**Kick-off: collaborative robot arm for bench-top glue dispensing**

Our customer builds small assembly cells for electronics and filter makers, where people still dot glue by hand. They want a six-axis collaborative robot arm that carries a glue valve and works beside the operator without a fence. They will take 500 a year.

**Work**
- Payload 3 kg, tool included.
- With the tool pointing straight down, the tool face must serve points up to 550 mm from the base axis.
- The fixture holds six workpieces in a row, 66 mm apart. The needle must reach all six at one heading.
- Repeatability ±0.05 mm. Every axis at least 150°/s.
- Cells get rebuilt. Without the glue equipment, the base and wrist axes must turn at least 180° each way.

**People**
- The arm must notice a hand 50 mm away from any part of the forearm or wrist.
- A safety stop must remove drive torque through two independent channels, and the arm must not sag without power.

**Fits to**
- Bench: four M8 threads on a 212 x 182 mm rectangle.
- Tool face: ISO 9409-1-50-4-M6.
- Existing cabinet: 48 V DC behind a 10 A fuse, with a brake chopper; two switched 48 V safety lines; and CAN. Typical draw 120 W.
- Glue in 55 ml syringes, 25 mm across; air at 7 bar.

**Surroundings and service**
- Indoors, 5 to 40 °C, IP54.
- No more than 25 kg complete with glue equipment and mounting, so that one fitter can place it.
- The customer's fitter must exchange any joint on site within an hour, with hand tools.

**Cost**
Factory cost no more than €5,000 without the cabinet.

**Making**
We mill, turn, assemble and test in house. Our regular suppliers cover sheet metal, extrusion, die, sand and investment casting, forging, plastics and rubber moulding, printing, gears, coatings and circuit boards.

# The design

## Loads and layout

**1. Link lengths.** I take 274 mm from shoulder to elbow, 230 mm from elbow to wrist, and 116 mm on to the tool axis: 620 mm from the shoulder. The tool axis stands 128.3 mm to one side of the base axis. A tool face 550 mm from that axis is then 535 mm ahead of the shoulder, so the elbow stays bent there.

**2. Two joint sizes.** One size for all six would be cheapest to stock. But a large joint weighs about 2.6 kg and a small one 1.7 kg. Large joints at the wrist would add 0.9 x (0.504 + 0.504 + 0.62) x 9.81 = 14 N m at the shoulder, which has none to spare. Three sizes would fit the loads better, but add another set of patterns, moulds and spares. Two sizes serve the cost target.

**3. Strain wave gears.** A planetary gear with 3 arcmin of backlash moves the tool by 0.00087 x 620 = 0.54 mm, ten times the repeatability allowed. Strain wave gears have practically none, and their crossed rollers carry the next link. At 101:1, 180°/s needs 3,030 rpm and 223°/s needs 3,754 rpm. The large motor gives 4,200 and the small one 5,000.

## What each axis needs and gets

Motor torque x 101 x efficiency (0.75 large, 0.70 small) covers what the gears permit: 64 N m rated and 107 peak for J1 to J3, and 14 and 36 for J4 to J6. Link masses are estimates. For the wrist, all 3 kg is put on the valve's axis, 148 mm out and 50 mm below the tool face.

| Axis | Needed | Rated |
|---|---|---|
| J1 | acceleration only: 64 N m on about 5 kg m², rotor included, reaches 180°/s in 0.25 s | 64 N m |
| J2 | links 4.63 + load 3 x 0.62 = 6.49 kg m, so 63.7 N m | 64 N m |
| J3 | about 28 N m | 64 N m |
| J4 | about 12 N m | 14 N m |
| J5 | about 6 N m | 14 N m |
| J6 | 3 x 9.81 x 0.148 = 4.4 N m | 14 N m |

J2 sets the limit. At the required 550 mm it needs about 55 N m, or 59 with the load 148 mm further out.

**4. Brakes.** Spring-applied brakes on the motor shafts hold 1.0 x 101 = 101 N m, or 30 at the wrist. That carries the load and, by nominal values, stays below the gear's peak of 107 or 36 N m.

## Joints that can be exchanged on site

**5. Spigot and radial screws.** Each joint's output plugs into a port of its neighbour, clocked by a 3 mm dowel. An axial bolted flange would need heads outside the 93 mm land, so about 110 mm across. Radial M3 countersunk screws stay inside the outline and are reached from outside: 24 at a large seam, 16 at a small one. At 2.5 kN each, less 13 kN to close the fit, friction of 0.2 holds (60 - 13) / 24 x 0.2 = 0.39 kN a screw. Bending at the gear's peak asks 4 x 107 / (24 x 0.082) = 217 N, and with the other loads an estimated 243 N.

**6. One stack for both sizes.** Gear, shield, frameless motor, brake, encoders and drive board sit on one axis. Shafts, bearings, cable tubes, hubs and boards are common to all six joints. The motor encoder sees the joint's angle 101 times enlarged: 0.05 mm at 620 mm is about 0.47° of the motor. A nonius ring on the cable tube gives the absolute angle within one turn; whole turns are stored.

**7. Heat.** A large joint's inverter loses about 3 W. An aluminium bridge takes it to the motor case at about 4.5 K/W, a rise of 14 K. The wrist's inverters lose 0.3 W and need none.

## Wires through turning joints

**8. Hollow shafts.** Slip rings would add cost and wear at six places. Fine-stranded wires instead twist inside an 11 mm bore and in a slack turn over each drive board. At most 360° falls on 238 mm, which is 1,513°/m; the twist that the wire permits has to be had from its maker. Typical draw is 120 / 48 = 2.5 A, and the fuse allows 10 A, so each pole has two AWG22 wires.

**9. Two stop lines.** One line feeds the gate drivers. The other feeds the brakes and enables the motor signals. Opening either alone removes torque, whatever the processors do.

## Keeping dirt out and noticing hands

**10. Rubber rings.** A ring covers each seam's screws. At turning seams it is nitrile, with a lip bent 0.4 mm against the housing. Foam under each cap is squeezed from 3 to 2.25 mm.

**11. Sensing skins.** Torque sensors in six joints would cost more and act only after touch. Four silicone skins carry capacitive pads instead: grounded foil, 1.5 mm foam, electrode. Spring contacts connect them, so a skin comes off without a lead. Motor current is meant to detect a collision, which is still to be tested.

## Glue tool

**12. Plate, bracket and sleeve.** The syringe stands 99 mm and the valve 148 mm from the tool axis. The valve's bracket slides 22 mm to set the needle. Hoses run outside, so glue and air lines can be changed without opening a joint.

## Making

- **Housings, base, elbow, arm tubes:** sand-cast A356, then machined. A large housing from solid needs a block of about 3.6 kg, mostly turned into chips. A die with side cores has only 1,500 housings a year to repay it. Sand needs thick walls and machining stock at the ports.
- **Motor cases, shields, hubs, cable tubes, tool flange, syringe sleeve:** turned 6061. Output flanges are 7075 for their short threads.
- **Shafts:** turned 42CrMo4, hardened under the seal, ground on the bearing seats.
- **Caps and inserts:** moulded ABS, drafted.
- **Skins, keypad and rings:** pressed silicone or nitrile.
- **Pads:** cut foil and foam; the wrapped ones are also bent to radius.
- **Tool plate, bracket, holder foot, heat bridges, adapter plate:** milled 6061.
- **Encoder plates, base floor:** laser-cut steel and 5052.
- **Cap gaskets, skin clasps:** die-cut foam, moulded acetal.
- **Circuit boards:** FR4, made and populated by the board supplier.
- **Bought:** gears, motors, brakes, bearings, seals, magnet rings, connectors, valve, syringe.

## Assembly and service

1. Build shaft and motor. Fit motor, shield and gear from the housing's nose.
2. Tighten the gear screws crosswise while the motor turns slowly.
3. Add the output flange, then brake, encoders, cable tube and boards from the back, and test the joint on the bench.
4. Bolt the base to its plate and join the links upward, plugging the wires.
5. Fit caps, skins, tool and hoses.

To exchange a joint, prop up the links beyond it, take off skins and caps, unplug the wires, cut their ties, and take the housings off the plugs that must pass a hollow shaft. Then roll back the rings at its two seams and undo the screws.

## Check against the brief

- **3 kg at 550 mm:** at most about 59 of 64 N m by calculation for the bare arm, but on estimated link masses; links and added skins must be weighed before this counts as met. Missed with the glue equipment fitted: its hoses hold J2 to -15°, and so the tool face to about 450 mm. The air hoses need longer loops, whose length and new limits for J2 and J4 have to be worked out.
- **Six workpieces, one heading:** met. The last needs J1 at about 70°, within the tool's 75°.
- **±0.05 mm:** to be tested.
- **150°/s:** met, 180 or 223, while nobody is in reach; beside people the speed cap slows at least J1 to J3, and not at long reach alone.
- **180° each way without glue equipment:** met, ±360° at base and wrist, in poses where the arm clears itself.
- **Hand at 50 mm:** missed in places. The elbow, the tool flange, the port sides, the rims, the forearm's clasp side and the keypad end have no electrode. Elsewhere to be tested. The elbow and flange need skins with pads too, and the other pads must close these gaps; their weight falls on J2. Their shapes and contacts have to be worked out, and inputs for the pads of elbow and flange, as J4's board uses all three of its own and the tool board has none. At 64 N m J1 stops from 180°/s in 0.25 s, but a point 620 mm out then travels 3.14 x 0.62 x 0.25 / 2 = 0.24 m. The controller therefore caps speed whenever people can reach the arm, not only once a hand is noticed, so that it stops short of a resting hand and meets a moving one within the contact limits of ISO/TS 15066; tests must set the cap, and until they have, the arm runs only with nobody in reach. A fault of the controller must not lift the cap, so the separate watch on the output encoders, still to be worked out, must open both stop lines above it, with or without hoses.
- **Two-channel stop:** provided, to be tested.
- **No sag without power:** met by calculation: 101 against at most about 73 N m, and 30 against 12 at the wrist.
- **Bench, tool face, syringe, cabinet:** met. The plate has M8 clearance holes on 240 - 28 = 212 by 210 - 28 = 182 mm; the tool face has four M6 on a 50 mm circle, a 63 mm boss and a 31.5 mm pilot; the 25 mm syringe has a 26 mm bore. The base socket takes 48 V, both safety lines and CAN, and the cabinet plans moves within 48 x 10 = 480 W.
- **Air at 7 bar:** the valve is rated for it. No rating is shown for syringe, cap, hoses and fittings; each must be confirmed by its supplier, or the part changed.
- **120 W, IP54, 5 to 40 °C:** to be tested.
- **25 kg:** met, 20.8 kg estimated.
- **Joint exchange in an hour:** to be tested. A large joint has 48 seam screws, and some plugs must be put together in place.
- **€5,000:** not costed; suppliers' prices and our own hours have to be added up before release. Two joint sizes, sand castings and no torque sensors serve it.

**Weak spots**
- J2 has almost no margin at 620 mm with the load on the tool axis, and the skins for elbow and flange use it up, as 0.3 N m is only about 0.1 kg at the elbow; 148 mm further out, the load asks for about 68 N m. At utmost stretch, or with 3 kg besides the glue tool (about 73 N m), it exceeds its rating and may work only briefly; how long, and how the controller enforces that, have to be worked out. The next gear size does not fit the housing.
- The forearm seam is the tightest: an estimated 290 of 330 N a screw. That rests on a friction of 0.2 and full preload, so both must be measured on a cast seam.
- With hoses and syringe fitted, the controller must keep J1, J2, J4, J5 and J6 to short ranges. There are no hard stops, so a wrong move can tear a 7 bar air hose. A separate watch on the output encoders must open both stop lines just outside these ranges, and the longer hoses must stay slack until the brakes have stopped the arm. Tripping earlier would cost the sixth workpiece, at 70 of J1's 75°. The watch's circuit, and its way to the cabinet's safety relay, have to be worked out.
- The life of the twisting wires is untested; a joint must first be cycled through its full ±360° on the bench.

## Blind patches, long stops, short hoses

The added pads, the watch on ranges and speed, and the longer hoses are not in the model that follows. They hold up its release, as do the tests that set the speed cap.

design.py (build123d, millimetres) builds the pieces and their assembly, and ends with product, the parts list, where each made piece names the folder of its shop programs. Its other words: bodies: what moves as one, the first standing still; joins: how the copies of a body hold; joints: a tree, each at 0 in the pose drawn; couples: gears, screws, belts and cables; order: each copy with the way it comes from, and how far; show: about six seconds of the product at work; stands: false if it is held, hung or bolted down; mounted: what a wall, door or bench holds; yearly: how many are made in a year; spec: the ratings, loads, sizes and flows of such a product; drives: what moves each axis; tools: tool points with their payload; harnesses: wires and cables with their ends, holds and runs, cut to length. Part 1 of 4:

FILE: design.py
"""Six-axis collaborative arm for 3 kg, with a sensing skin on forearm and wrist, carrying a glue valve."""

import math
from functools import cache
from types import SimpleNamespace

from build123d import *


# ---------------------------------------------------------------- links and pose
SHOULDER_HEIGHT, UPPER_ARM, FOREARM = 134.8, 274, 230
WRIST_OFFSET, WRIST_PITCH, FLANGE_REACH = 128.3, 116, 105
YAW, LEAN, DROOP, TOOL_TURN = 30, 4, 12, 1

# ---------------------------------------------------------------- the seam: a spigot in a port, a dowel, radial M3 screws under a blue ring
# The faces are pressed shut while the screws are tightened to 2.5 kN, which is 159 MPa on their seats. Shrinking a port across the widest gap of its fit takes 13 kN
# of their sum; the rest holds 390 N a screw by friction (small seams: 330 N). At its gear's peak the worst screw is asked for 243 N (forearm: 290 N, wrist: 148 N).
LAND, COLLAR, SEAM_GAP, SPIGOT = 8.7, 2.2, 0.6, 10
SEAM = COLLAR + SEAM_GAP
PORT_DEPTH = SPIGOT + 0.5
# Countersink and thread lie on one axis: both jigs stand on the seam's face, its fit and its dowel hole, and the thread's play takes up the 0.1 that is left.
SEAM_SCREW_AT, SEAM_SCREW, SEAM_HOLE_D, SEAM_SINK_D, SEAM_HEAD_D = 4.5, 10, 3.2, 6.4, 6.3  # from the port's face, long; the last is the cone of an ISO 14581 head
SEAM_THREAD, SEAM_FIT = 5.3, 0.02  # into the spigot, and the spigot's play at H6/h6
DOWEL_D, DOWEL_LENGTH, DOWEL_DEPTH, DOWEL_PLAY = 3, 6, 4, 0.02  # both holes are reamed
FIT, GLUE_GAP, LEAD_IN, PORT_STEP, NECK_WALL = 0.03, 0.06, 0.5, 2, 4  # play of a pilot, of a glued seat; chamfer; shoulder behind a port's bore, and the wall behind that
PRESS, PLASTIC_PRESS = 0.01, 0.09  # interference of a ground journal, and of a plastic part; pilots are turned to g7, and their bores fine-bored to H7
RING_THICK, RING_STRETCH = 1.5, 0.4
LIP_TRACK, LIP_AT, LIP_PRESS = 2, 0.9, 0.4  # a housing's nose is milled to the land's diameter for this length; where the lip runs on it, and how far it is bent

# ---------------------------------------------------------------- the two joint sizes; z runs from the housing's nose to its cap, the port looks along +x
LARGE = SimpleNamespace(
    name="Large", port_z=62, port_x=61, port_d=95, blend=8, land_d=93, spigot_d=82, seam_screws=24,
    barrel=[(48, 0), (49.6, 25), (50, 52), (49.3, 100), (48.2, 142)], room_r=45.5, top=142, slant_z=94, slant=27.5, insert=36, post=28,
    # size 20 hat gear, 68 mm frameless motor and 62 mm brake
    gear_d=90, gear_pcd=84, gear_screws=12, gear_screw=35, gear_z=6, seat_z=27, spline_d=70, spline_pcd=62, spline_screws=16, pitch_d=50.8, tooth=9, cam_d=35.56,
    relief=0, gear_ring=(69, 1.5), spline_ring=(54, 1), case_d=74, stator_d=68, rotor_d=42, stack=18, stack_end=53, brake_d=62)
SMALL = SimpleNamespace(
    name="Small", port_z=54.2, port_x=59, port_d=81, blend=5, land_d=79, spigot_d=68, seam_screws=16,
    barrel=[(41, 0), (42.2, 22), (42.5, 46), (41.9, 90), (40.4, 148)], room_r=38.3, top=132, slant_z=84, slant=28, insert=31, post=18,
    # size 14 hat gear, 50 mm frameless motor and 54 mm brake
    gear_d=70, gear_pcd=64, gear_screws=8, gear_screw=30, gear_z=4.5, seat_z=21, spline_d=50, spline_pcd=44, spline_screws=8, pitch_d=35.6, tooth=7, cam_d=25.07,
    relief=2.6, gear_ring=(52, 1.5), spline_ring=(36.6, 0.6), case_d=56, stator_d=50, rotor_d=33, stack=13, stack_end=51.5, brake_d=54)
RATIO = 101  # 200 teeth in 202, flexspline fixed

# ---------------------------------------------------------------- the stack that both sizes share
SPLINE_Z, SPLINE_SEAT, HAT_FLANGE, GEAR_CLEAR = -2.5, 3.3, 3, 1  # the last: from the output flange to flexspline and cam
PLATE, SHOULDER_RING, GEAR_THREAD = 3, 12, 9.5  # shield and case flange; the housing's ring behind them, and its threads
RELIEF_Z = 12.5  # a wrist housing's nose is cored wider up to here, ahead of the gear's seat
STACK_DOWEL_LENGTH, STACK_DOWEL_DEPTH = 10, 4.5  # it clocks motor case and shield in the housing
SHIELD_Z, SHIELD_HUB_D, SEAL_D, SEAL_WIDTH = 21, 42, 32, 4
SHAFT_D, SHAFT_BORE, SHAFT_NOSE, SHAFT_ROOM_Z, SHAFT_END = 25, 17, 8, 18, 86.5
ROTOR_SEAT_D, ROTOR_Z, SHAFT_COLLAR_D = 28, 35, 30
CAM_PCD, CAM_SCREWS, CAM_SCREW, CAM_THREAD, CAM_PILOT, CAM_RELIEF = 21, 4, 16, 7.2, 2, (27, 2)  # the last: room for the heads in the output flange
END_TURN, CASE_FLOOR, CASE_END = 3, 57, 66
# 6805. The rear one lies flush in the case's floor, 2.5 behind the small motor's coils. It goes in and comes out at the back, where the brake's pilot seats its wave washer.
BEARING_D, BEARING_WIDTH, FRONT_BEARING_Z, REAR_BEARING_Z, WASHER_GAP = 37, 7, 26.5, CASE_FLOOR, 1
LEAD_SLOT, LEAD_SLOT_AT, LEADS_AT, MOTOR_LEADS_AT, SENSOR_LEADS_AT, BRAKE_LEADS_AT = 8, 0.2, 1.8, 260, 200, 30  # the slot's floor and the leads lie so far behind the stack
FLATS, FLATS_Z, DISC_Z, DISC_THICK, BRAKE_END, BRAKE_BORE = 23, 67, 68.5, 2, 78, 27  # four flats on the shaft drive the brake's disc and the encoder's hub
POST_PCD, POSTS_AT, POST_AF, POST_STUD = 46, 60, 4.5, 5
ENCODER_PLATE, LOW_POST, MID_POST, BOARD = 1.9, 12, 7, 1.6  # 14 gauge sheet
ENCODER_BOARD_Z = BRAKE_END + ENCODER_PLATE + LOW_POST
DRIVE_BOARD_Z = ENCODER_BOARD_Z + BOARD + MID_POST
DRIVE_BOARD_TOP = DRIVE_BOARD_Z + BOARD
MAGNET_THICK, MOTOR_MAGNET, OUTPUT_MAGNET, READERS_AT = 1.5, (39, 33), (29, 15.06), (16, 11)
# Motor hub and cable tube slide 1 mm each way. Each is pushed up to a gauge that lies on the encoder posts, and locked by its set screws;
# so only the reader's own height (0.1 each way) is left in the gap. With the set screws slack, both draw out, and the joint comes apart.
READER_HEIGHT, AIR_GAP = 0.9, 0.4
MAGNET_Z = ENCODER_BOARD_Z - READER_HEIGHT - AIR_GAP - MAGNET_THICK
HUB_Z, HUB_SCREW_Z, HUB_SCREWS_AT, HUB_SCREW = BRAKE_END + ENCODER_PLATE + 1, 83.7, (135, 225), 6
TUBE_D, TUBE_BORE, TUBE_SEAT_D, TUBE_END, TUBE_SCREW_Z, TUBE_SCREW = 14, 11, 15, MAGNET_Z + 1.2, -10.2, 8  # the set screw takes 0.2 N m: that holds 0.7 N m and doesn't dent the tube
# 6702. Its outer ring turns with the motor and is pressed into the shaft; the slow tube slides in its inner ring with 0.01 of play.
TUBE_BEARING_D, TUBE_BEARING_WIDTH, TUBE_BEARING_Z, TUBE_SLIP, TUBE_TRAVEL = 21, 4, 73, 0.01, 1.5
TUBE_COLLAR_D, OUTPUT_HUB_Z = 16, 80
# The gear's grease room is shut along the tube too: by a lip seal in the shaft, and by an O-ring in the output flange.
TUBE_SEAL_D, TUBE_SEAL_WIDTH, TUBE_RING, TUBE_RING_Z = 20, 3, (TUBE_D, 1), -6.8
GUARD_D, GUARD_BORE, GUARD_LENGTH, GUARD_GRIP = 12, 10, 25, 10  # a PTFE tube in a bored seat keeps the bus off the edges of both boards
# On J1 to J3 a bridge leads the inverter's 3 W through a gap pad into the motor case, at about 4.5 K/W; the wrist's inverters lose 0.3 W.
BRIDGE_R, BRIDGE_WALL, BRIDGE_FEET_AT, BRIDGE_FOOT, BRIDGE_THREAD, SHELF_X, SHELF_Y, SHELF_THICK = 34.25, 5.5, (222, 298), 15, 6, (-17, 8), -18.5, 3
GAP_PAD_X, GAP_PAD_Y, GAP_PAD = (-16.5, 7.5), (-24, -19), 2.5
BRIDGE_TOP = DRIVE_BOARD_Z - GAP_PAD
ENCODER_BOARD_D, DRIVE_BOARD_D, BOARD_HOLE_D = 54, 62, 13
# sockets on the boards: x and y of the mouth, and the way it looks
DRIVE_SOCKETS = {"tube": (-6, 21.3, 25), "port": (21.5, 2.3, 0), "motor": (-4.6, -19.3, 270), "brake": (21.3, 15.7, 35), "encoder": (22.6, -13.3, 330), "skin": (-23, -13.3, 210), "keys": (-22.5, 8.5, 90)}
ENCODER_SOCKETS = {"drive": (21, -12.1, 330), "stator": (-21.7, -10.2, 205)}
KEY_SOCKET, TOOL_SOCKETS = (-4, 20, 0), {"bus": (15.5, -8.5, 270), "tool": (-15, 0, 180)}

# ---------------------------------------------------------------- caps
CAP_WALL, CAP_EDGE, CAP_STEP, CAP_FULLNESS, CAP_GAP = 2.4, 6, 0.5, 2.3, 0.6
RIBS, RIBS_AT, RIB_THICK, RIB_DEPTH, RIB_REACH, RIB_PLAY = 6, 45, 1.6, 4.5, 5, 0.1  # their ends stand in the housing's bore, which takes a knock from the side
GASKET, GASKET_SEAT, GASKET_WIDTH, SKIRT = 3, 2.25, 2.2, 0.9  # foam, squeezed by a quarter, behind the cap's skirt
GASKET_LEAN = 0.6  # on the slanted face it leans downhill, so it lies so much uphill, clear of skirt and ribs
RECESS, DISH, DISH_SLOPE, INSERT_FULLNESS = 4.4, 2.8, 9, 2.8
WELL_D, WELL_FLOOR = 6.8, 2
PRY_WIDTH, PRY_GAP, PRY_REACH = 6, 1.5, 3.5  # a notch that reaches under an insert's rim
BUTTON_CAP_TOP, KEYPAD_D, KEYPAD_TOP, KEY_TOP, KEYS, KEY_PCD, SWITCH_HEIGHT, BUTTON_BOARD_D = 148, 40, 153.5, 151, 4, 24, 7.3, 54  # the keys lie 1 below the skin, inside the pad's rim
BUTTON_BOARD_Z = DRIVE_BOARD_TOP + LARGE.post

# ---------------------------------------------------------------- base
ADAPTER = (240, 210, 16)
ADAPTER_CORNER, ADAPTER_HOLE_INSET = 8, 14
BASE_HEIGHT = SHOULDER_HEIGHT - LARGE.port_z - SEAM
FOOT_THICK, FOOT_PCD, FOOT_PIN_Y, POCKET_AT, POCKET_R, SPOT_FACE = 9, 110, 54, 32.5, 6.5, 0.5
FLARE = [(9, 64, 3.3), (18, 57, 3.1), (27, 52.6, 2.75), (36, 49.9, 2.45), (45, 48.6, 2.2), (54, 47.9, 2.06), (63, 47.5, 2)]  # height, half width, fullness
BASE_ROOM_R, FLOOR_D, FLOOR_THICK, FLOOR_RECESS = 43.5, 94, 1.9, 2
TIE_MOUNT_X, TIE_SCREW_X, TIE_MOUNT_BASE, TIE_MOUNT_HEIGHT = 21, 29, 2.2, 4.5  # its screw takes 0.2 N m, a third of what strips the floor
SOCKET_X, SOCKET_Z, SOCKET_PAD, SOCKET_SCREWS, SOCKET_HOLE = 65, 22, (52, 45), 30, 21  # heavy-duty housing, size 3A

# ---------------------------------------------------------------- arm tubes, elbow and tool flange
UPPER_TUBE = SimpleNamespace(joint=LARGE, length=UPPER_ARM - 2 * LARGE.port_x, waist_d=81, bore_d=68, wall=4.5)
ELBOW_LENGTH, ELBOW_PORT_X, ELBOW_EDGE, ELBOW_ROOM_R, ELBOW_END_WALL, ELBOW_HOLE_D = 103, 60, 5, 41, 10, 50
ELBOW_BARREL = [(47.5, 0), (47.6, -35), (46.9, -72), (45.2, -ELBOW_LENGTH)]
ELBOW_PORT_Z = -(LARGE.port_x - (WRIST_OFFSET - WRIST_PITCH))
FOREARM_TUBE = SimpleNamespace(joint=SMALL, length=FOREARM - ELBOW_PORT_X - SMALL.port_x, waist_d=68, bore_d=58, wall=3.8)
FLANGE_LENGTH = FLANGE_REACH - SMALL.port_z - SEAM
FLANGE_D, FLANGE_SEAM_Z = 82, -17
FLANGE_ROOM_D, FLANGE_FLOOR, FLANGE_RELIEF_D, FLANGE_RELIEF_Z = 67, -33, 38, -38.5
BOSS_D, BOSS_HEIGHT, TOOL_PCD, TOOL_THREAD, TOOL_PILOT_D, TOOL_PILOT_DEPTH, TOOL_PIN_D = 63, 7.5, 50, 10, 31.5, 6, 6  # ISO 9409-1-50-4-M6
TOOL_SOCKET_Z, TOOL_SOCKET_FLAT, TOOL_SOCKET_PAD = -25, 38, (20, 14)
TOOL_BOARD_Z = FLANGE_FLOOR + 2  # on spacers
TOOL_BOARD_D, TOOL_BOARD_SCREWS_AT, TOOL_TIE_HOLES = 61, 22.5, [(-3.5, -13), (3.5, -13)]

# ---------------------------------------------------------------- skin
SKIN_THICK, SKIN_GRIP, SKIN_PLAY, SKIN_COLLAR_D, SKIN_BLEND, SKIN_STEP = 4, 0.9, 0.85, 95, 5, 0.8  # each skin grips its own link, and clears the rings that turn
SKIN_PORT_D = SMALL.land_d + 2 * (RING_THICK + SKIN_PLAY)
SKIN_RIBS = [(0, 50, SMALL.port_z), (0, 24, None), (70, 7, 82), (-70, 7, 82)]  # middle, arc and end of the ribs along a wrist skin's bore
SKIN_OF = {4: SimpleNamespace(nose=-9.5, collar=59, cap=SMALL.top, edge=7), 5: SimpleNamespace(nose=-2, collar=50.8, cap=SMALL.top, edge=7), 6: SimpleNamespace(nose=-2, collar=58.3, cap=BUTTON_CAP_TOP, edge=10)}
SKIN_R = (48, 49.8, 46.5)  # at the nose, the port and the end
GROOVES, GROOVE_R, GROOVE_DEPTH, GROOVE_SLANT, GROOVE_Z = 36, 2.5, 0.55, -32, 25
HEM, HEM_WIDTH, HEM_DEPTH, RAYS_R, RAY_D, RAY_DEPTH = 5.5, 0.8, 0.4, (19, 35), 2.4, 0.3  # a line round the nose; fine rays on the ends of J4 and J5
SLEEVE_START, SLEEVE_R, SLEEVE_SEAM_AT, SLEEVE_BAND = -LAND, (46.8, 45, 46.8), 160, 6.5
SKIN_SLIT, CLASP_LENGTH, CLASP_WIDTH, CLASP_THICK, CLASP_R = 0.6, 21, 3.8, 1.3, 46.5  # every skin opens at a slit to go on, and clasps shut it
CLASP_LEGS, CLASP_LEG, CLASP_DEPTH, CLASP_BARB, CLASP_BARB_LENGTH = 16, 1.6, 5, 0.5, 1.4
WRIST_CLASP_Z, SLEEVE_CLASPS_Z, SLEEVE_CLASPS_OFF = 2, (12, 52, 92), 4
NAIL_WIDTH, NAIL_ENDS, NAIL_DEPTH = 2.2, (-12, -1), CLASP_THICK + 0.4
# A sensing pad is a laminate: guard foil, carrier, electrode. The grounded guard hides the casting and the motor from the electrode, so the pad may shift on the arm.
# The carrier is a firm closed-cell foam sheet (permittivity 1.2), which keeps the largest pad's own capacitance at 135 pF.
# A wrist pad widens in steps (from z, arc) to pass round the port, and J4 and J5 have a round pad in their ends too
CARRIER, FOIL, PAD_KEY_D, CONTACT_D = 1.5, 0.3, 4, 8
PAD_THICK = CARRIER + 2 * FOIL
WRIST_PAD = SimpleNamespace(r=43.45, steps=[(4, 204), (84, 264), (98, 320)], z1=116, contact=(195, 104), stand_off=1.85, contact_length=7)
END_PAD = SimpleNamespace(r=35, contact=(16, 240), stand_off=RECESS, contact_length=7)  # its contact by radius and angle
FOREARM_PAD = SimpleNamespace(r=38.2, steps=[(20, 300)], z1=91, contact=(180, FOREARM_TUBE.length / 2), stand_off=4.05, contact_length=10)
CUSHION, CUSHION_Z = 5, (63, 75)  # a foam band carries the forearm's pad over the tube's waist

# ---------------------------------------------------------------- dispensing tool; x runs from the flange's axis to the valve, z = 0 is the flange face
TOOL_PLATE_TOP, TOOL_PLATE_THICK, TOOL_PLATE_WIDTH, TOOL_PLATE_REACH, TOOL_PLATE_CORNER = 4, 13, 82, 127, 10
BRACKET_THICK, BRACKET_WIDTH, BRACKET_TOP, BRACKET_HEIGHT, SLOT_Y, SLOT_LENGTH, SLOT_SEAT = 8, 60, 5, 48, 21.5, 22, 4.2
BRACKET_SCREW_Z = TOOL_PLATE_TOP - TOOL_PLATE_THICK / 2
VALVE_WIDTH, VALVE_TOP, VALVE_SPLIT, VALVE_BOTTOM, VALVE_SCREW_Z = 26, 41, -18, -58, (-28, -38)
VALVE_CORNER, VALVE_CAP, VALVE_FOOT, VALVE_SEAM, WEEP_D, WEEP_AT = 2.5, 11, 6, 0.5, 1.5, 2  # seams under the cylinder's cap and over the nozzle's plate; a weep hole behind the needle's packing
VALVE_X = TOOL_PLATE_REACH + BRACKET_THICK + VALVE_WIDTH / 2
AIR_PORT_Z, AIR_TILT, GLUE_PORT_Z, GLUE_TILT, NOZZLE_END, NEEDLE_END = (36, 1), (-5, 20), -41, -62, -95, -118
SYRINGE_X, SYRINGE_D, SYRINGE_END, HOLDER_D, HOLDER_TOP, HOLDER_SPIGOT_D = 99, 25, -62, 42, 103, 34
HOLDER_FOOT, HOLDER_FOOT_THICK, HOLDER_SCREWS = 55, 8.5, 42
THUMB_SCREW_Z, THUMB_SCREW, HOLDER_RING, HOLDER_RING_Z, HOLDER_GROOVE = 25, 10, (24.5, 2), 95, (28.2, 2.65)  # the O-ring keeps the syringe in while the thumb screw is slack
HOSE_D, HOSE_BUNDLE, STRAP_WIDTH, STRAP_THICK = 4, 8.4, 20, 1.5
UNDER_STRAP = HOSE_BUNDLE / 2 + 0.3
ARM_STRAP_R, FOREARM_STRAP_R, CLIP_EYE = UPPER_TUBE.waist_d / 2 + 0.1, SLEEVE_R[1] + 0.3, (10, 0, 38)

PITCH = {2: 0.4, 2.5: 0.45, 3: 0.5, 4: 0.7, 5: 0.8, 6: 1, 8: 1.25}
CLEARANCE = {2: 2.4, 2.5: 2.9, 3: 3.4, 4: 4.5, 6: 6.6, 8: 9}
HEAD_ROOM = {2: 4.2, 3: 5.8, 4: 8, 6: 11, 8: 15}


# ================================================================ sketches and features
def polar(r, angle, z=0):
    return Vector(r * math.cos(math.radians(angle)), r * math.sin(math.radians(angle)), z)


def spaced(count, start=None):
    """Even angles, half a step off +x unless the first is given."""
    return [(180 / count if start is None else start) + k * 360 / count for k in range(count)]


def bolt_circle(d, count, start=None):
    return [tuple(polar(d / 2, a))[:2] for a in spaced(count, start)]


def chamfered(corners):
    """Corners (r, z), or (r, z, chamfer), as plain points."""
    points = []
    for k, (r, z, *size) in enumerate(corners):
        if not size:
            points.append((r, z))
            continue
        for other in (corners[k - 1], corners[(k + 1) % len(corners)]):
            far = math.dist((r, z), other[:2])
            points.append((r + (other[0] - r) * size[0] / far, z + (other[1] - z) * size[0] / far))
    return points


def turn(corners, mode=Mode.ADD, at=Location()):
    """Revolves a half section (r, z) about the z axis of at."""
    section = Face(Wire.make_polygon([(r, 0, z) for r, z in chamfered(corners)]))
    add(Solid.revolve(section, 360, Axis.Z).moved(at), mode=mode)


def tube(outer_d, inner_d, z0, z1, mode=Mode.ADD, at=Location()):
    turn([(inner_d / 2, z0), (outer_d / 2, z0), (outer_d / 2, z1), (inner_d / 2, z1)], mode, at)


def rod(d, z0, z1):
    return Solid.make_cylinder(d / 2, abs(z1 - z0), Plane.XY.offset(min(z0, z1)))


def block(x, y, z):
    """From (low, high) on each axis."""
    return Solid.make_box(x[1] - x[0], y[1] - y[0], z[1] - z[0], Plane((x[0], y[0], z[0])))


def mouths(places, z, down=True):
    """The mouths of holes in a level face; a hole runs along its mouth's -z."""
    return [Location((x, y, z), (0 if down else 180, 0, 0)) for x, y in places]


def radial_mouths(r, z, angles, at=Location()):
    return [at * Plane(polar(r, a, z), x_dir=(0, 0, 1), z_dir=polar(1, a)).location for a in angles]


def drill(where, d, depth, above=1):
    add([rod(d, -depth, above).moved(mouth) for mouth in where], mode=Mode.SUBTRACT)


def tap_drill(size, depth):
    """Diameter and depth of the hole under a thread."""
    return size - PITCH[size], depth + 3 * PITCH[size]


def tap(where, size, depth):
    drill(where, size, depth)
    drill(where, *tap_drill(size, depth))


def squircle(half, fullness, z):
    """A rounded square: fullness 2 is a circle."""
    reach = lambda a: half / (abs(math.cos(a)) ** fullness + abs(math.sin(a)) ** fullness) ** (1 / fullness)
    return Wire(Edge.make_spline([polar(reach(math.radians(a)), a, z) for a in spaced(32, 0)], periodic=True, parameters=list(range(33))))


def lofted(rows, ruled=False):
    """Through rounded squares (z, half width, fullness)."""
    return Solid.make_loft([squircle(half, fullness, z) for z, half, fullness in rows], ruled)


def outline(points):
    return Edge.make_spline([(r, 0, z) for r, z in points])


def spun(points):
    """The solid inside a smooth outline (r, z); its seam looks along -x."""
    (r0, z0), (r1, z1) = points[0], points[-1]
    ends = Wire.make_polygon([(r1, 0, z1), (0, 0, z1), (0, 0, z0), (r0, 0, z0)], close=False)
    return Solid.revolve(Face(Wire([outline(points), *ends.edges()])), 360, Axis.Z).rotate(Axis.Z, 180)


def radius_at(points, z):
    curve = outline(points)
    return min((curve @ (k / 400) for k in range(401)), key=lambda p: abs(p.Z - z)).X


def blended(barrel, neck, radius):
    """A barrel and a side neck, with a fillet where they meet."""
    whole = barrel.fuse(neck).solid()
    on = lambda body, edge: all(min(face.distance_to(edge @ t) for face in body.faces()) < 1e-3 for t in (0.2, 0.5, 0.8))
    return whole.fillet(radius, [edge for edge in whole.edges() if on(barrel, edge) and on(neck, edge)])


def one(builder):
    return builder.part.solid()


# ================================================================ the seam
def port_of(m):
    """A housing's side port: z looks out of it, x toward the cap."""
    return Plane((m.port_x, 0, m.port_z), x_dir=(0, 0, 1), z_dir=(1, 0, 0)).location


ELBOW_PORT = Plane((ELBOW_PORT_X, 0, ELBOW_PORT_Z), x_dir=(0, 0, -1), z_dir=(1, 0, 0)).location


def dowel_r(m):
    return (m.land_d + m.spigot_d) / 4


def seam_mouths(m, port):
    return radial_mouths(m.land_d / 2, -SEAM_SCREW_AT, spaced(m.seam_screws), port)


def seam_seats(m, port):
    """The tops of a port's radial screws."""
    return [mouth * Location((0, 0, (SEAM_HEAD_D - SEAM_SINK_D) / 2)) for mouth in seam_mouths(m, port)]


def cut_port(m, port):
    """The ring's land, the bore with its lead-in, the dowel's hole and the countersunk screw holes."""
    bore = m.spigot_d / 2
    tube(m.land_d + 16, m.land_d, -LAND, 1, Mode.SUBTRACT, port)
    turn([(0, -PORT_DEPTH), (bore, -PORT_DEPTH), (bore, -LEAD_IN), (bore + LEAD_IN, 0), (0, 0)], Mode.SUBTRACT, port)
    drill([port * Location((dowel_r(m), 0, 0))], DOWEL_D, DOWEL_DEPTH)
    drill(seam_mouths(m, port), SEAM_HOLE_D, 6)
    add([cone(2, SEAM_SINK_D + 0.2, 1 - SEAM_SINK_D / 2, 0.1).moved(mouth) for mouth in seam_mouths(m, port)], mode=Mode.SUBTRACT)


def spigot_mouths(m, port):
    return radial_mouths(m.spigot_d / 2, -SEAM_SCREW_AT, spaced(m.seam_screws), port)


def blue_ring(m, turning):
    """Drawn as moulded: fitted, all of it lies further out by its stretch. At a turning seam it covers the output flange's collar too,
    and its greased lip bears inward on the track round the housing's nose"""
    inner = m.land_d / 2 - RING_STRETCH
    outer, edge, tip = inner + RING_THICK, inner - LIP_PRESS, SEAM + LIP_AT
    lip = [(outer, COLLAR + 0.3), (edge + 0.7, tip + 0.5), (edge, tip), (inner + 0.55, COLLAR - 0.2), (inner, COLLAR - 0.9)]
    with BuildPart() as ring:
        turn([(inner, -LAND), (outer, -LAND, 0.4), *(lip if turning else [(outer, 0, 0.4), (inner, 0)])])
    return one(ring)


def make_large_seam_ring():
    return blue_ring(LARGE, True)


def make_small_seam_ring():
    return blue_ring(SMALL, True)


def make_large_arm_ring():
    return blue_ring(LARGE, False)


def make_small_arm_ring():
    return blue_ring(SMALL, False)


# ================================================================ housings and caps
def slant_plane(m, lift=0):
    return Plane((0, 0, m.slant_z), x_dir=polar(1, 0).rotate(Axis.Y, -m.slant), z_dir=Vector(0, 0, 1).rotate(Axis.Y, -m.slant)).offset(lift)


def shoulder_z(m):
    return m.seat_z + 2 * PLATE


def neck(d, port, length):
    return rod(d, -length, 0).moved(port)


@cache
def housing_outside(name):
    m = SIZES[name]
    return blended(spun(m.barrel), neck(m.port_d, port_of(m), m.port_x), m.blend)


SIZES = {m.name: m for m in (LARGE, SMALL)}


def slant_height(m, r, angle):
    return m.slant_z + polar(r, angle).X * math.tan(math.radians(m.slant))


def register_z(m):
    """From here up the room is bored for the cap's ribs."""
    return round(slant_height(m, m.room_r, 180)) - RIB_REACH - 2


def neck_room(bore_d, outer_d, length):
    """The half section of the way in from a port."""
    mouth, wide = bore_d / 2 - PORT_STEP, outer_d / 2 - NECK_WALL
    return [(0, 0), (mouth, 0), (mouth, -PORT_DEPTH - 2), (wide, -PORT_DEPTH - 7), (wide, -length), (0, -length)]


def housing_room(m, stock=0):
    """The gear's bore, the ring that it is screwed to, the room round the motor, and the way in from the port"""
    bore, ring, step, back = m.gear_d / 2 - stock, m.case_d / 2 + 1, shoulder_z(m) - stock, shoulder_z(m) + SHOULDER_RING
    register = [(m.room_r, register_z(m)), (m.room_r - stock, register_z(m) + 3), (m.room_r - stock, m.top)] if stock else [(m.room_r, m.top)]
    wide = m.gear_d / 2 + m.relief
    nose = [(wide, 0), (wide, RELIEF_Z), (bore, RELIEF_Z + wide - bore)] if m.relief else [(bore, 0)]
    with BuildPart() as room:
        turn(neck_room(m.spigot_d, m.port_d, m.port_x), at=port_of(m))
        tube(2 * m.barrel[0][0] + 2, 0, 0, back + 2, Mode.SUBTRACT)
        turn([(0, 0), *nose, (bore, step - stock / 4), (ring - stock, step), (ring - stock, back - stock * 5 / (m.room_r - ring)), (m.room_r, back + 5), *register, (0, m.top)])
    return one(room)


def stack_dowel(m):
    return [(-m.gear_pcd / 2, 0)]


def housing(m):
    with BuildPart() as casting:
        add(housing_outside(m.name))
        split(bisect_by=slant_plane(m), keep=Keep.BOTTOM)
        add(housing_room(m), mode=Mode.SUBTRACT)
        if not m.relief:
            turn([(0, 0), (m.gear_d / 2 + LEAD_IN, 0), (m.gear_d / 2, LEAD_IN), (0, LEAD_IN)], Mode.SUBTRACT)
        turn([(m.land_d / 2 - 0.3, 0), (m.land_d / 2 + 4, 0), (m.land_d / 2 + 4, LIP_TRACK), (m.land_d / 2, LIP_TRACK), (m.land_d / 2, 0.3)], Mode.SUBTRACT)
        cut_port(m, port_of(m))
        tap(mouths(bolt_circle(m.gear_pcd, m.gear_screws), shoulder_z(m), down=False), 3, GEAR_THREAD)
        drill(mouths(stack_dowel(m), shoulder_z(m), down=False), DOWEL_D, STACK_DOWEL_DEPTH)
    return one(casting)


def make_large_housing():
    return housing(LARGE)


def make_small_housing():
    return housing(SMALL)


ROUND_FROM, ROUND_TO = math.radians(4), math.radians(84)  # slopes at which a cap's rounded edge starts and ends


def cap_body(m, top, wall=0, start=52):
    """Round where it meets the housing, a little square at its end; a fine step runs round below the rounded edge."""
    rows, edge = [], CAP_EDGE - wall
    for k in range(6):
        z = start + (top - CAP_EDGE - start) * k / 5
        fullness = 2 + (CAP_FULLNESS - 2) * (k / 5) ** 4
        rows.append((z, radius_at(m.barrel, z) / 2 ** (0.45 - 0.9 / fullness) - wall, fullness))
    z, half, fullness = rows[-1]
    rounding = [(z + edge * (math.sin(a) - math.sin(ROUND_FROM)) / (math.sin(ROUND_TO) - math.sin(ROUND_FROM)), half - CAP_STEP - edge * (math.cos(ROUND_FROM) - math.cos(a)), fullness)
                for a in (ROUND_FROM + (ROUND_TO - ROUND_FROM) * k / 4 for k in range(5))]
    return lofted(rows).fuse(lofted(rounding))


def recess(m, top, grow=0, deeper=0):
    """The pocket for a cap's insert."""
    half = m.insert + grow
    return lofted([(top - RECESS - deeper, half - 0.15, INSERT_FULLNESS), (top + 1, half + 0.05, INSERT_FULLNESS)], ruled=True)


def cone(d0, d1, z0, z1, x=0, y=0):
    return Solid.make_cone(d0 / 2, d1 / 2, z1 - z0, Plane((x, y, z0)))


POSTS = bolt_circle(POST_PCD, 3, POSTS_AT)


def contact_place(pad, r=None):
    """On a pad's inner face, or at the radius r under it; z looks outward."""
    angle, z = pad.contact
    return radial_mouths(r or pad.r, z, [angle])[0]


def end_contact_place(z=SMALL.top):
    return Location(polar(*END_PAD.contact, z))


def cap_rib(m, top, angle):
    """A drafted blade from its foot up to the cap's end, and the end of it that stands in the housing's bore."""
    foot, r = slant_height(m, m.room_r, angle) - RIB_REACH, m.room_r - RIB_PLAY
    section = lambda z, grow: Wire.make_polygon([(x, side * (RIB_THICK / 2 + grow), z) for x, side in ((r - RIB_DEPTH - grow, -1), (r + 8, -1), (r + 8, 1), (r - RIB_DEPTH - grow, 1))])
    blade = Solid.make_loft([section(foot, 0), section(top, (top - foot) * math.tan(math.radians(0.55)))], ruled=True).rotate(Axis.Z, angle)
    with BuildPart() as end:
        add(blade)
        turn([(0, foot), (r - 0.8, foot), (r - 0.05, foot + 1.5), (r, foot + RIB_REACH + 6), (0, foot + RIB_REACH + 6)], Mode.INTERSECT)
    return blade, one(end)


def cap_ribs(m, top):
    return list(zip(*(cap_rib(m, top, angle) for angle in spaced(RIBS, RIBS_AT))))


def cap_room(m, top, post_top):
    """The inside of a cap with the gasket's rebate, less the floor of the recess, the three screw wells and the ribs."""
    wells = [cone(WELL_D + 3, WELL_D + 3.5, post_top, top, x, y) for x, y in POSTS]
    rebate = cap_body(m, top, SKIRT, 51).split(slant_plane(m, GASKET_SEAT), Keep.BOTTOM)
    return cap_body(m, top, CAP_WALL, 50).cut(recess(m, top, CAP_WALL, CAP_WALL), *wells, *cap_ribs(m, top)[0]).fuse(rebate)


def cap_hollows(m, top, post_top, window=0):
    """What is sunk into a cap's end: the recess, the wells, their screw holes, and a window for the keys."""
    seat = post_top + WELL_FLOOR
    hollows = [recess(m, top)]
    for x, y in POSTS:
        hollows += [cone(WELL_D - 0.3, WELL_D, seat, top - RECESS + 1, x, y), rod(CLEARANCE[2.5], post_top, seat + 1).translate((x, y, 0))]
    return hollows + ([cone(window - 0.2, window, top - RECESS - CAP_WALL, top - RECESS + 1)] if window else [])


def cap(m, top, post_top, window=0):
    with BuildPart() as shell:
        add(cap_body(m, top))
        add(cap_room(m, top, post_top), mode=Mode.SUBTRACT)
        add(cap_hollows(m, top, post_top, window), mode=Mode.SUBTRACT)
        split(bisect_by=slant_plane(m, CAP_GAP), keep=Keep.TOP)
        add(cap_ribs(m, top)[1])
        if m is SMALL:
            drill([contact_place(WRIST_PAD)], CONTACT_D, WRIST_PAD.contact_length)
        if m is SMALL and not window:
            drill([end_contact_place(top - RECESS)], CONTACT_D, CAP_WALL)
    return one(shell)


CAPS = {"Large": (LARGE, LARGE.top, DRIVE_BOARD_TOP + LARGE.post), "Small": (SMALL, SMALL.top, DRIVE_BOARD_TOP + SMALL.post),
        "Button": (SMALL, BUTTON_CAP_TOP, BUTTON_BOARD_Z + BOARD + MID_POST, KEYPAD_D - 6)}


def make_large_cap():
    return cap(*CAPS["Large"])


def make_small_cap():
    return cap(*CAPS["Small"])


def make_button_cap():
    return cap(*CAPS["Button"])


def insert_blank(m):
    return lofted([(-RECESS, m.insert - 0.3, INSERT_FULLNESS), (0, m.insert - 0.2, INSERT_FULLNESS)], ruled=True)


def dish(m):
    return lofted([(-DISH, m.insert - DISH_SLOPE, INSERT_FULLNESS), (-DISH * 0.6, m.insert - DISH_SLOPE * 0.62, INSERT_FULLNESS), (0.3, m.insert - DISH_SLOPE * 0.4, INSERT_FULLNESS)])


def rim_groove(m):
    """Cores the rim out from below, to an even wall"""
    wall = RECESS - DISH
    band = lambda low, high: lofted([(-RECESS, m.insert - low, INSERT_FULLNESS), (-wall, m.insert - high, INSERT_FULLNESS)], ruled=True)
    return band(wall + 0.3, wall + 0.4).cut(band(DISH_SLOPE - wall, 2 * wall + 0.6))


def pry_notch(m):
    """A blade goes in beside the rim and hooks under it."""
    across, lip = (-PRY_WIDTH / 2, PRY_WIDTH / 2), DISH - RECESS
    return block((-m.insert - 1, PRY_GAP - m.insert), across, (lip, 0)).fuse(block((-m.insert - 1, PRY_REACH - m.insert), across, (-RECESS, lip)))


def insert_hollows(m):
    """From above, the dish; from below, the rim's groove, the notch, and on the wrist a hole round the end pad's contact."""
    contact = [rod(CONTACT_D + 2.6, -RECESS, -DISH).moved(end_contact_place(0))] if m is SMALL else []
    return [dish(m)], [rim_groove(m), pry_notch(m), *contact]


def cap_insert(m):
    with BuildPart() as insert:
        add(insert_blank(m))
        for hollows in insert_hollows(m):
            add(hollows, mode=Mode.SUBTRACT)
    return one(insert)


def make_large_cap_insert():
    return cap_insert(LARGE)


def make_small_cap_insert():
    return cap_insert(SMALL)


KEYPAD_FLANGE_D, KEYPAD_FLANGE, KEYPAD_FLAT, KEYPAD_SQUEEZE = KEYPAD_D + 8, 1.2, KEYPAD_D / 2 + 1.5, 0.5


def keypad_flange(play=0):
    """Round, with a flat that keeps the keys over their switches."""
    return Face(Wire.make_circle(KEYPAD_FLANGE_D / 2 + play)).split(Plane.YZ.offset(KEYPAD_FLAT + play), Keep.BOTTOM)


def bezel_hollows():
    """From above, the dish and the hole that seals round the keypad; from below, the seat that shuts its flange in against the cap, and the notch."""
    seat = Solid.extrude(keypad_flange(0.15), (0, 0, KEYPAD_FLANGE)).translate((0, 0, -RECESS))
    return [dish(SMALL).translate((0, 0, DISH - 1.2)), Solid.make_cylinder((KEYPAD_D - KEYPAD_SQUEEZE) / 2, RECESS, Plane.XY.offset(KEYPAD_FLANGE - RECESS))], [seat, pry_notch(SMALL)]


def make_button_bezel():
    above, below = bezel_hollows()
    with BuildPart() as bezel:
        add(insert_blank(SMALL))
        for hollow in (*above, *below):
            add(hollow, mode=Mode.SUBTRACT)
    return one(bezel)


KEY_PLACES, KEYPAD_ROOF = [(0, 0), *bolt_circle(KEY_PCD, KEYS)], KEY_TOP - 0.8


def make_keypad():
    floor, roof, r = BUTTON_CAP_TOP - RECESS, KEYPAD_ROOF, KEYPAD_D / 2
    with BuildPart() as pad:
        extrude(keypad_flange().translate((0, 0, floor)), KEYPAD_FLANGE, dir=(0, 0, 1))
        turn([(0, floor), (r, floor), (r, BUTTON_CAP_TOP - 1), (r - 0.3, KEYPAD_TOP, 0.8), (r - 2.4, KEYPAD_TOP, 0.4), (r - 2.7, roof), (0, roof)])
        add(cone(2 * r - 4, 2 * r - 4.4, floor, roof - 1.4), mode=Mode.SUBTRACT)
        for x, y in KEY_PLACES:
            add(cone(9.4, 9, roof - 0.5, KEY_TOP, x, y))
            add(cone(3.6, 4.2, BUTTON_BOARD_Z + BOARD + SWITCH_HEIGHT + 0.45, roof - 1, x, y))
    return one(pad)


def gasket_outline(m):
    """Centre, and half axes outside and inside, of the gasket in the slanted face."""
    tilt = math.radians(m.slant)
    low, mid, high = (radius_at(m.barrel, m.slant_z + s * m.room_r * math.tan(tilt)) - SKIRT - 0.2 for s in (-1, 0, 1))
    low, high = low - GASKET_LEAN, high + GASKET_LEAN
    along = (low + high) / 2 / math.cos(tilt)
    return (high - low) / 2 / math.cos(tilt), (along, mid), (along - GASKET_WIDTH / math.cos(tilt), mid - GASKET_WIDTH)


def cap_gasket(m):
    centre, outer, inner = gasket_outline(m)
    with BuildPart() as gasket:
        with BuildSketch():
            with Locations((centre, 0)):
                Ellipse(*outer)
                Ellipse(*inner, mode=Mode.SUBTRACT)
        extrude(amount=GASKET)
    return one(gasket)


def make_large_cap_gasket():
    return cap_gasket(LARGE)


def make_small_cap_gasket():
    return cap_gasket(SMALL)


# ================================================================ base
FOOT_SCREWS = bolt_circle(FOOT_PCD, 4)
FOOT_PINS = [(0, FOOT_PIN_Y), (0, -FOOT_PIN_Y)]
ADAPTER_HOLES = [(sx * (ADAPTER[0] / 2 - ADAPTER_HOLE_INSET), sy * (ADAPTER[1] / 2 - ADAPTER_HOLE_INSET)) for sx, sy in ((1, 1), (-1, 1), (-1, -1), (1, -1))]
BASE_PORT = Location((0, 0, BASE_HEIGHT))
SOCKET = Plane((SOCKET_X, 0, SOCKET_Z), x_dir=(0, 1, 0), z_dir=(1, 0, 0)).location
SOCKET_MOUTHS = [SOCKET * Location((s * SOCKET_SCREWS / 2, 0, 0)) for s in (1, -1)]
FOOT_PIN_DEPTH, ADAPTER_PIN_DEPTH, ADAPTER_THREAD, ADAPTER_SEAT = 7, 10, 11, 8.5


def make_adapter_plate():
    thick = ADAPTER[2]
    with BuildPart() as plate:
        with BuildSketch():
            RectangleRounded(*ADAPTER[:2], ADAPTER_CORNER)
        extrude(amount=thick)
        chamfer(plate.faces().sort_by(Axis.Z)[-1].edges(), 1)
        tap(mouths(FOOT_SCREWS, thick), 6, ADAPTER_THREAD)
        drill(mouths(FOOT_PINS, thick), 6, ADAPTER_PIN_DEPTH)
        drill(mouths(ADAPTER_HOLES, thick), CLEARANCE[8], thick)
        drill(mouths(ADAPTER_HOLES, thick), HEAD_ROOM[8], ADAPTER_SEAT)
    return one(plate)


def base_outside(under=0):
    """Foot, flare, corner pockets and socket pad; under adds stock below the foot."""
    _, half, fullness = FLARE[0]
    width, height = SOCKET_PAD
    with BuildPart() as pad:
        with BuildSketch(Plane.YZ.offset(BASE_ROOM_R - 8)) as face:
            Polygon((-width / 2 - 0.03 * under, -under), (width / 2 + 0.03 * under, -under), (width / 2 - 0.03 * height, height), (0.03 * height - width / 2, height), align=None)
            fillet(face.vertices().group_by(Axis.Y)[-1], 12)
        extrude(amount=SOCKET_X - BASE_ROOM_R + 8)
        fillet([edge for edge in pad.faces().sort_by(Axis.X)[-1].edges() if edge.center().Z > 1], 4.5)
    with BuildPart() as body:
        add(lofted([(-under, half + 0.03 * (FOOT_THICK + under), fullness), FLARE[0]], ruled=True))
        add(lofted(FLARE))
        for angle in spaced(4, 0):
            with BuildSketch(Plane.XY.offset(FOOT_THICK + SPOT_FACE).rotated((0, 0, angle))):
                with Locations((POCKET_AT + 30, POCKET_AT + 30)):
                    RectangleRounded(60, 60, POCKET_R)
            extrude(amount=BASE_HEIGHT, taper=-1.1, mode=Mode.SUBTRACT)
        add(pad.part)
    return one(body)


def make_base():
    top = BASE_HEIGHT - PORT_DEPTH
    with BuildPart() as base:
        add(base_outside())
        tube(LARGE.land_d, 0, BASE_HEIGHT - LAND, BASE_HEIGHT)
        add(cone(2 * BASE_ROOM_R, LARGE.spigot_d - 2 * PORT_STEP, 0, top), mode=Mode.SUBTRACT)
        tube(FLOOR_D + 0.4, 0, 0, FLOOR_RECESS, Mode.SUBTRACT)
        cut_port(LARGE, BASE_PORT)
        drill(mouths(FOOT_SCREWS, FOOT_THICK), CLEARANCE[6], FOOT_THICK)
        drill(mouths(FOOT_SCREWS, FOOT_THICK), 12.5, 0, 2)
        drill(mouths(FOOT_PINS, 0, down=False), 6, FOOT_PIN_DEPTH)
        drill([SOCKET], SOCKET_HOLE, SOCKET_X - 36)
        tap(SOCKET_MOUTHS, 3, 8)
    return one(base)


def make_base_floor():
    with BuildPart() as floor:
        Cylinder(FLOOR_D / 2, FLOOR_THICK, align=(Align.CENTER, Align.CENTER, Align.MIN))
        drill(mouths([(TIE_SCREW_X, 0)], FLOOR_THICK), 3, FLOOR_THICK)
    return one(floor)


# ================================================================ arm tubes, elbow and tool flange
SLEEVE_TURN = Rotation(0, 0, SLEEVE_SEAM_AT + SLEEVE_CLASPS_OFF)  # of the forearm's skin and pad, whose clasps look along +x
FOREARM_CONTACT = SLEEVE_TURN * contact_place(FOREARM_PAD, FOREARM_TUBE.waist_d / 2)


def far_end(arm):
    return Location((0, 0, arm.length), (180, 0, 0))


def waist(arm, less=0):
    end, thin = arm.joint.port_d / 2, arm.waist_d / 2
    return [(thin + (end - thin) * share - less, arm.length * k / 6) for k, share in enumerate((1, 0.58, 0.17, 0, 0.17, 0.58, 1))]


def arm_room(arm, past=0):
    """The cored bore, with thicker ends for the screws"""
    r, inner = arm.bore_d / 2, waist(arm, arm.wall)[1:-1]
    half = [(r, -SPIGOT - past), (r, 2), (inner[0][0] + 1, 10), *inner[:2]]
    with BuildPart() as room:
        turn([(0, -SPIGOT - past), *half, inner[2], *((x, arm.length - z) for x, z in half[::-1]), (0, arm.length + SPIGOT + past)])
    return one(room)


def arm_tube(arm):
    m = arm.joint
    with BuildPart() as part:
        add(spun(waist(arm)))
        for end in (Location(), far_end(arm)):
            turn([(0, -SPIGOT), ((m.spigot_d - SEAM_FIT) / 2, -SPIGOT, LEAD_IN), ((m.spigot_d - SEAM_FIT) / 2, 0), (0, 0)], at=end)
        add(arm_room(arm), mode=Mode.SUBTRACT)
        for end in (Location(), far_end(arm)):
            drill(spigot_mouths(m, end), 3, 9)
            drill([end * Location((dowel_r(m), 0, 0), (180, 0, 0))], DOWEL_D + DOWEL_PLAY, 3)
        if arm is FOREARM_TUBE:
            drill([FOREARM_CONTACT], CONTACT_D, 7)
    return one(part)


def make_upper_arm():
    return arm_tube(UPPER_TUBE)


def make_forearm():
    return arm_tube(FOREARM_TUBE)


@cache
def elbow_outside():
    body = blended(spun(ELBOW_BARREL), neck(SMALL.port_d, ELBOW_PORT, ELBOW_PORT_X), 6)
    return body.fillet(ELBOW_EDGE, body.faces().sort_by(Axis.Z)[0].edges())


def elbow_room(past=0):
    """The cored room, open at both ports and under the insert"""
    floor, mouth = ELBOW_END_WALL - ELBOW_LENGTH, LARGE.spigot_d / 2 - PORT_STEP
    with BuildPart() as room:
        turn([(0, past), (mouth, past), (mouth, -PORT_DEPTH - 3), (ELBOW_ROOM_R + 2.5, -PORT_DEPTH - 9), (ELBOW_ROOM_R + 0.8, floor + 6), (ELBOW_ROOM_R - 5, floor), (ELBOW_HOLE_D / 2, floor),
              (ELBOW_HOLE_D / 2, -ELBOW_LENGTH - past), (0, -ELBOW_LENGTH - past)], at=Rotation(0, 0, 180))
        turn([(r, z or past) for r, z in neck_room(SMALL.spigot_d, SMALL.port_d, ELBOW_PORT_X)], at=ELBOW_PORT)
    return one(room)


ELBOW_END = Location((0, 0, -ELBOW_LENGTH), (180, 0, 0))


def make_elbow():
    with BuildPart() as elbow:
        add(elbow_outside())
        add(elbow_room(1), mode=Mode.SUBTRACT)
        add(Solid.extrude(Face(squircle(LARGE.insert, INSERT_FULLNESS, -RECESS)), (0, 0, RECESS + 1)).moved(ELBOW_END), mode=Mode.SUBTRACT)
        cut_port(LARGE, Location())
        cut_port(SMALL, ELBOW_PORT)
    return one(elbow)


TOOL_SOCKET = radial_mouths(TOOL_SOCKET_FLAT, TOOL_SOCKET_Z, [180])[0]
TOOL_SCREWS = bolt_circle(TOOL_PCD, 4)

TOOL_BOARD_SCREWS = bolt_circle(POST_PCD, 4, TOOL_BOARD_SCREWS_AT)


def tool_flange_section():
    """Outside from the port's face to the tool face, and inside on back."""
    m, face = SMALL, -FLANGE_LENGTH
    bore, room = m.spigot_d / 2, FLANGE_ROOM_D / 2
    return [(m.land_d / 2, 0), (m.land_d / 2, -LAND), (FLANGE_D / 2, -LAND, 0.6), (FLANGE_D / 2, face + BOSS_HEIGHT, 0.8), (BOSS_D / 2, face + BOSS_HEIGHT), (BOSS_D / 2, face, LEAD_IN),
            (TOOL_PILOT_D / 2, face, LEAD_IN), (TOOL_PILOT_D / 2, face + TOOL_PILOT_DEPTH), (0, face + TOOL_PILOT_DEPTH), (0, FLANGE_RELIEF_Z), (FLANGE_RELIEF_D / 2, FLANGE_RELIEF_Z),
            (FLANGE_RELIEF_D / 2, FLANGE_FLOOR), (room, FLANGE_FLOOR), (room, -PORT_DEPTH), (bore, -PORT_DEPTH), (bore, 0, LEAD_IN)]


def make_tool_flange():
    with BuildPart() as flange:
        turn(tool_flange_section())
        tube(FLANGE_D + 2, FLANGE_D - 0.8, FLANGE_SEAM_Z - 0.5, FLANGE_SEAM_Z, Mode.SUBTRACT)
        cut_port(SMALL, Location())
        tap(mouths(TOOL_SCREWS, -FLANGE_LENGTH, down=False), 6, TOOL_THREAD)
        drill(mouths([(TOOL_PCD / 2, 0)], -FLANGE_LENGTH, down=False), TOOL_PIN_D, 7)
        tap(mouths(TOOL_BOARD_SCREWS, FLANGE_FLOOR), 2.5, 5.5)
        with BuildSketch(Plane(TOOL_SOCKET)):
            RectangleRounded(*TOOL_SOCKET_PAD[::-1], 2.5)
        extrude(amount=5, mode=Mode.SUBTRACT)
        drill([TOOL_SOCKET], 8, 8)
    return one(flange)


# ================================================================ skin
def skin_outline(n, less=0):
    skin = SKIN_OF[n]
    return [(r - less, z) for r, z in zip(SKIN_R, (skin.nose, SMALL.port_z + 8, skin.cap + SKIN_THICK + 2 * less))]


def slanted_grooves(r, z, angles):
    """Straight round grooves that lie askew on a round skin, and so run out at both ends."""
    return [rod(2 * GROOVE_R, -17, 17).rotate(Axis.X, GROOVE_SLANT).translate((r + GROOVE_R - GROOVE_DEPTH, 0, z)).rotate(Axis.Z, a) for a in angles]


def skin_panel(n):
    """The sunk panel: a U on the back of J4 and J5, a sweeping S round J6."""
    past = SKIN_OF[n].cap + SKIN_THICK + 1
    with BuildPart() as panel:
        if n == 6:
            with BuildSketch(Plane.XZ):
                with BuildLine():
                    Spline((-60, 58), (-48, 60), (-41, 73), (-34, 103), (-21, 125), (5, 132), (60, 135))
                    Polyline((60, 135), (60, past), (-60, past), (-60, 58))
                make_face()
            extrude(amount=60, both=True)
        else:
            with BuildSketch(Plane.YZ.offset(-10)) as patch:
                Polygon((-31, 58), (31, 58), (42, past), (-42, past), align=None)
                fillet(patch.vertices().group_by(Axis.Y)[0], 16)
            extrude(amount=-50)
    return one(panel).cut(spun(skin_outline(n, SKIN_STEP)))


def skin_window(end):
    """The opening round the keypad."""
    r, lip = SMALL.insert - 2, BUTTON_CAP_TOP + 1
    with BuildPart() as window:
        turn([(0, BUTTON_CAP_TOP), (r, BUTTON_CAP_TOP), (r + 0.03, lip), (r + 0.4 * (end - lip), end), (0, end)])
    return one(window)


def hem_line(outline_points, z):
    r = radius_at(outline_points, z)
    turn([(r - HEM_DEPTH, z - HEM_WIDTH / 4), (r + 0.2, z - HEM_WIDTH / 2), (r + 0.2, z + HEM_WIDTH / 2), (r - HEM_DEPTH, z + HEM_WIDTH / 4)], Mode.SUBTRACT, Rotation(0, 0, 180))


@cache
def wrist_skin_outside(n):
    skin, barrel = SKIN_OF[n], spun(skin_outline(n))
    top = skin.cap + SKIN_THICK
    with BuildPart() as body:
        add(blended(barrel.fillet(skin.edge, barrel.faces().sort_by(Axis.Z)[-1].edges()), neck(SKIN_COLLAR_D, port_of(SMALL), SMALL.port_x), SKIN_BLEND))
        if skin.collar < SMALL.port_x:
            split(bisect_by=Plane.YZ.offset(skin.collar), keep=Keep.BOTTOM)
        add(skin_panel(n), mode=Mode.SUBTRACT)
        add(slanted_grooves(radius_at(skin_outline(n), GROOVE_Z), GROOVE_Z, [a for a in spaced(GROOVES) if 70 < a < 290]), mode=Mode.SUBTRACT)
        hem_line(skin_outline(n), skin.nose + HEM)
        if n == 6:
            add(skin_window(top + 1), mode=Mode.SUBTRACT)
        else:
            turn([(0, top - 0.6), (13, top - 0.6), (15, top + 0.1), (0, top + 0.1)], Mode.SUBTRACT)
            add([rod(RAY_D, *RAYS_R).moved(ray) for ray in radial_mouths(0, top + RAY_D / 2 - RAY_DEPTH, spaced(GROOVES))], mode=Mode.SUBTRACT)
    return one(body)


def clasp_place(outline_points, z):
    """On a skin's surface at +x: z looks outward, y runs across the slit."""
    return radial_mouths(radius_at(outline_points, z), z, [0])[0]


def clasp_legs(play=0):
    """Two legs, each with a barb toward the slit."""
    inside, outside, tip, barb = (CLASP_LEGS - CLASP_LEG) / 2 - play, (CLASP_LEGS + CLASP_LEG) / 2 + play, -CLASP_DEPTH - play, CLASP_BARB_LENGTH - CLASP_DEPTH + play
    corners = [(outside, -CLASP_THICK), (outside, tip), (inside, tip), (inside - CLASP_BARB, barb), (inside, barb), (inside, -CLASP_THICK)]
    return [Solid.extrude(Face(Wire.make_polygon([(-CLASP_WIDTH / 2, side * y, z) for y, z in corners])), (CLASP_WIDTH, 0, 0)) for side in (1, -1)]


def clasp_bend(r):
    return Solid.make_cylinder(r, CLASP_WIDTH + 2, Plane((-CLASP_WIDTH / 2 - 1, 0, -CLASP_R), z_dir=(1, 0, 0)))


def clasp_seat(reach=1):
    """The recess for a clasp's bar, and a pocket for each leg."""
    bar = block((-CLASP_WIDTH / 2, CLASP_WIDTH / 2), (-CLASP_LENGTH / 2 - 0.1, CLASP_LENGTH / 2 + 0.1), (-CLASP_DEPTH, reach)).cut(clasp_bend(CLASP_R - CLASP_THICK))
    return bar.fuse(*clasp_legs(0.04))


def nail_slot(side, reach=1):
    """Beside a clasp, so that a fingernail gets under its bar."""
    slot = block((-NAIL_WIDTH / 2, NAIL_WIDTH / 2), NAIL_ENDS, (-CLASP_DEPTH, reach)).cut(clasp_bend(CLASP_R - NAIL_DEPTH))
    return slot.moved(Location((side * (CLASP_WIDTH + NAIL_WIDTH) / 2, 0, 0)))


def make_skin_clasp():
    """A bowed bar on two barbed legs."""
    with BuildPart() as clasp:
        add(block((-CLASP_WIDTH / 2, CLASP_WIDTH / 2), (-CLASP_LENGTH / 2, CLASP_LENGTH / 2), (-CLASP_DEPTH, 1)))
        add(clasp_bend(CLASP_R), mode=Mode.INTERSECT)
        add(clasp_bend(CLASP_R - CLASP_THICK), mode=Mode.SUBTRACT)
        add(clasp_legs())
    return one(clasp)


def sector(r0, r1, arc, z0, z1):
    """Part of a tube, about -x."""
    section = Face(Wire.make_polygon([polar(r, 180 - arc / 2, z) for r, z in ((r0, z0), (r1, z0), (r1, z1), (r0, z1))]))
    return Solid.revolve(section, arc, Axis.Z)


def wrist_skin_cores(n, past=1):
    """The room for barrel and pads, with the ribs that grip the barrel and the band that grips the cap; and the room for the port with the slit down to the nose, the clasp's seat and its nail slot"""
    skin, pad, clear = SKIN_OF[n], WRIST_PAD, SKIN_PORT_D / 2
    room, grip, band, start = pad.r + PAD_THICK + 0.05, SMALL.barrel[2][0] - SKIN_GRIP, radius_at(SMALL.barrel, skin.cap - CAP_EDGE) - SKIN_GRIP, skin.nose - past
    rib = lambda end: Face(Wire.make_polygon([(r, 0, z) for r, z in ((clear + 0.5, start), (room + 1, start), (room + 1, end), (grip, end), (grip, 1.5), (clear + 0.5, 0))]))
    with BuildPart() as main:
        turn([(0, start), (room, start), (room, pad.z1 + 0.3), (room - 1.8, skin.cap - CAP_EDGE - 5), (band, skin.cap - CAP_EDGE - 2), (band, skin.cap, 3), (0, skin.cap)], at=Rotation(0, 0, 180))
        for middle, arc, end in SKIN_RIBS:
            add(Solid.revolve(rib(end or skin.cap), arc, Axis.Z).rotate(Axis.Z, middle - arc / 2), mode=Mode.SUBTRACT)
        if n != 6:
            tube(2 * END_PAD.r + 0.2, 0, skin.cap, skin.cap + PAD_THICK + 0.05)
    slit = block((30, SMALL.port_x + past), (-SKIN_SLIT / 2, SKIN_SLIT / 2), (skin.nose - 1, SMALL.port_z))
    seat = clasp_seat(past + SKIN_BLEND).fuse(nail_slot(1, past + SKIN_BLEND)).moved(clasp_place(skin_outline(n), WRIST_CLASP_Z))
    return one(main), rod(2 * clear, 10 - SMALL.port_x, past).moved(port_of(SMALL)).fuse(slit, seat)


def wrist_skin(n):
    with BuildPart() as skin:
        add(wrist_skin_outside(n))
        for core in wrist_skin_cores(n):
            add(core, mode=Mode.SUBTRACT)
    return one(skin)


def make_j4_skin():
    return wrist_skin(4)


def make_j5_skin():
    return wrist_skin(5)


def make_j6_skin():
    return wrist_skin(6)


SLEEVE_END = FOREARM_TUBE.length - 0.6
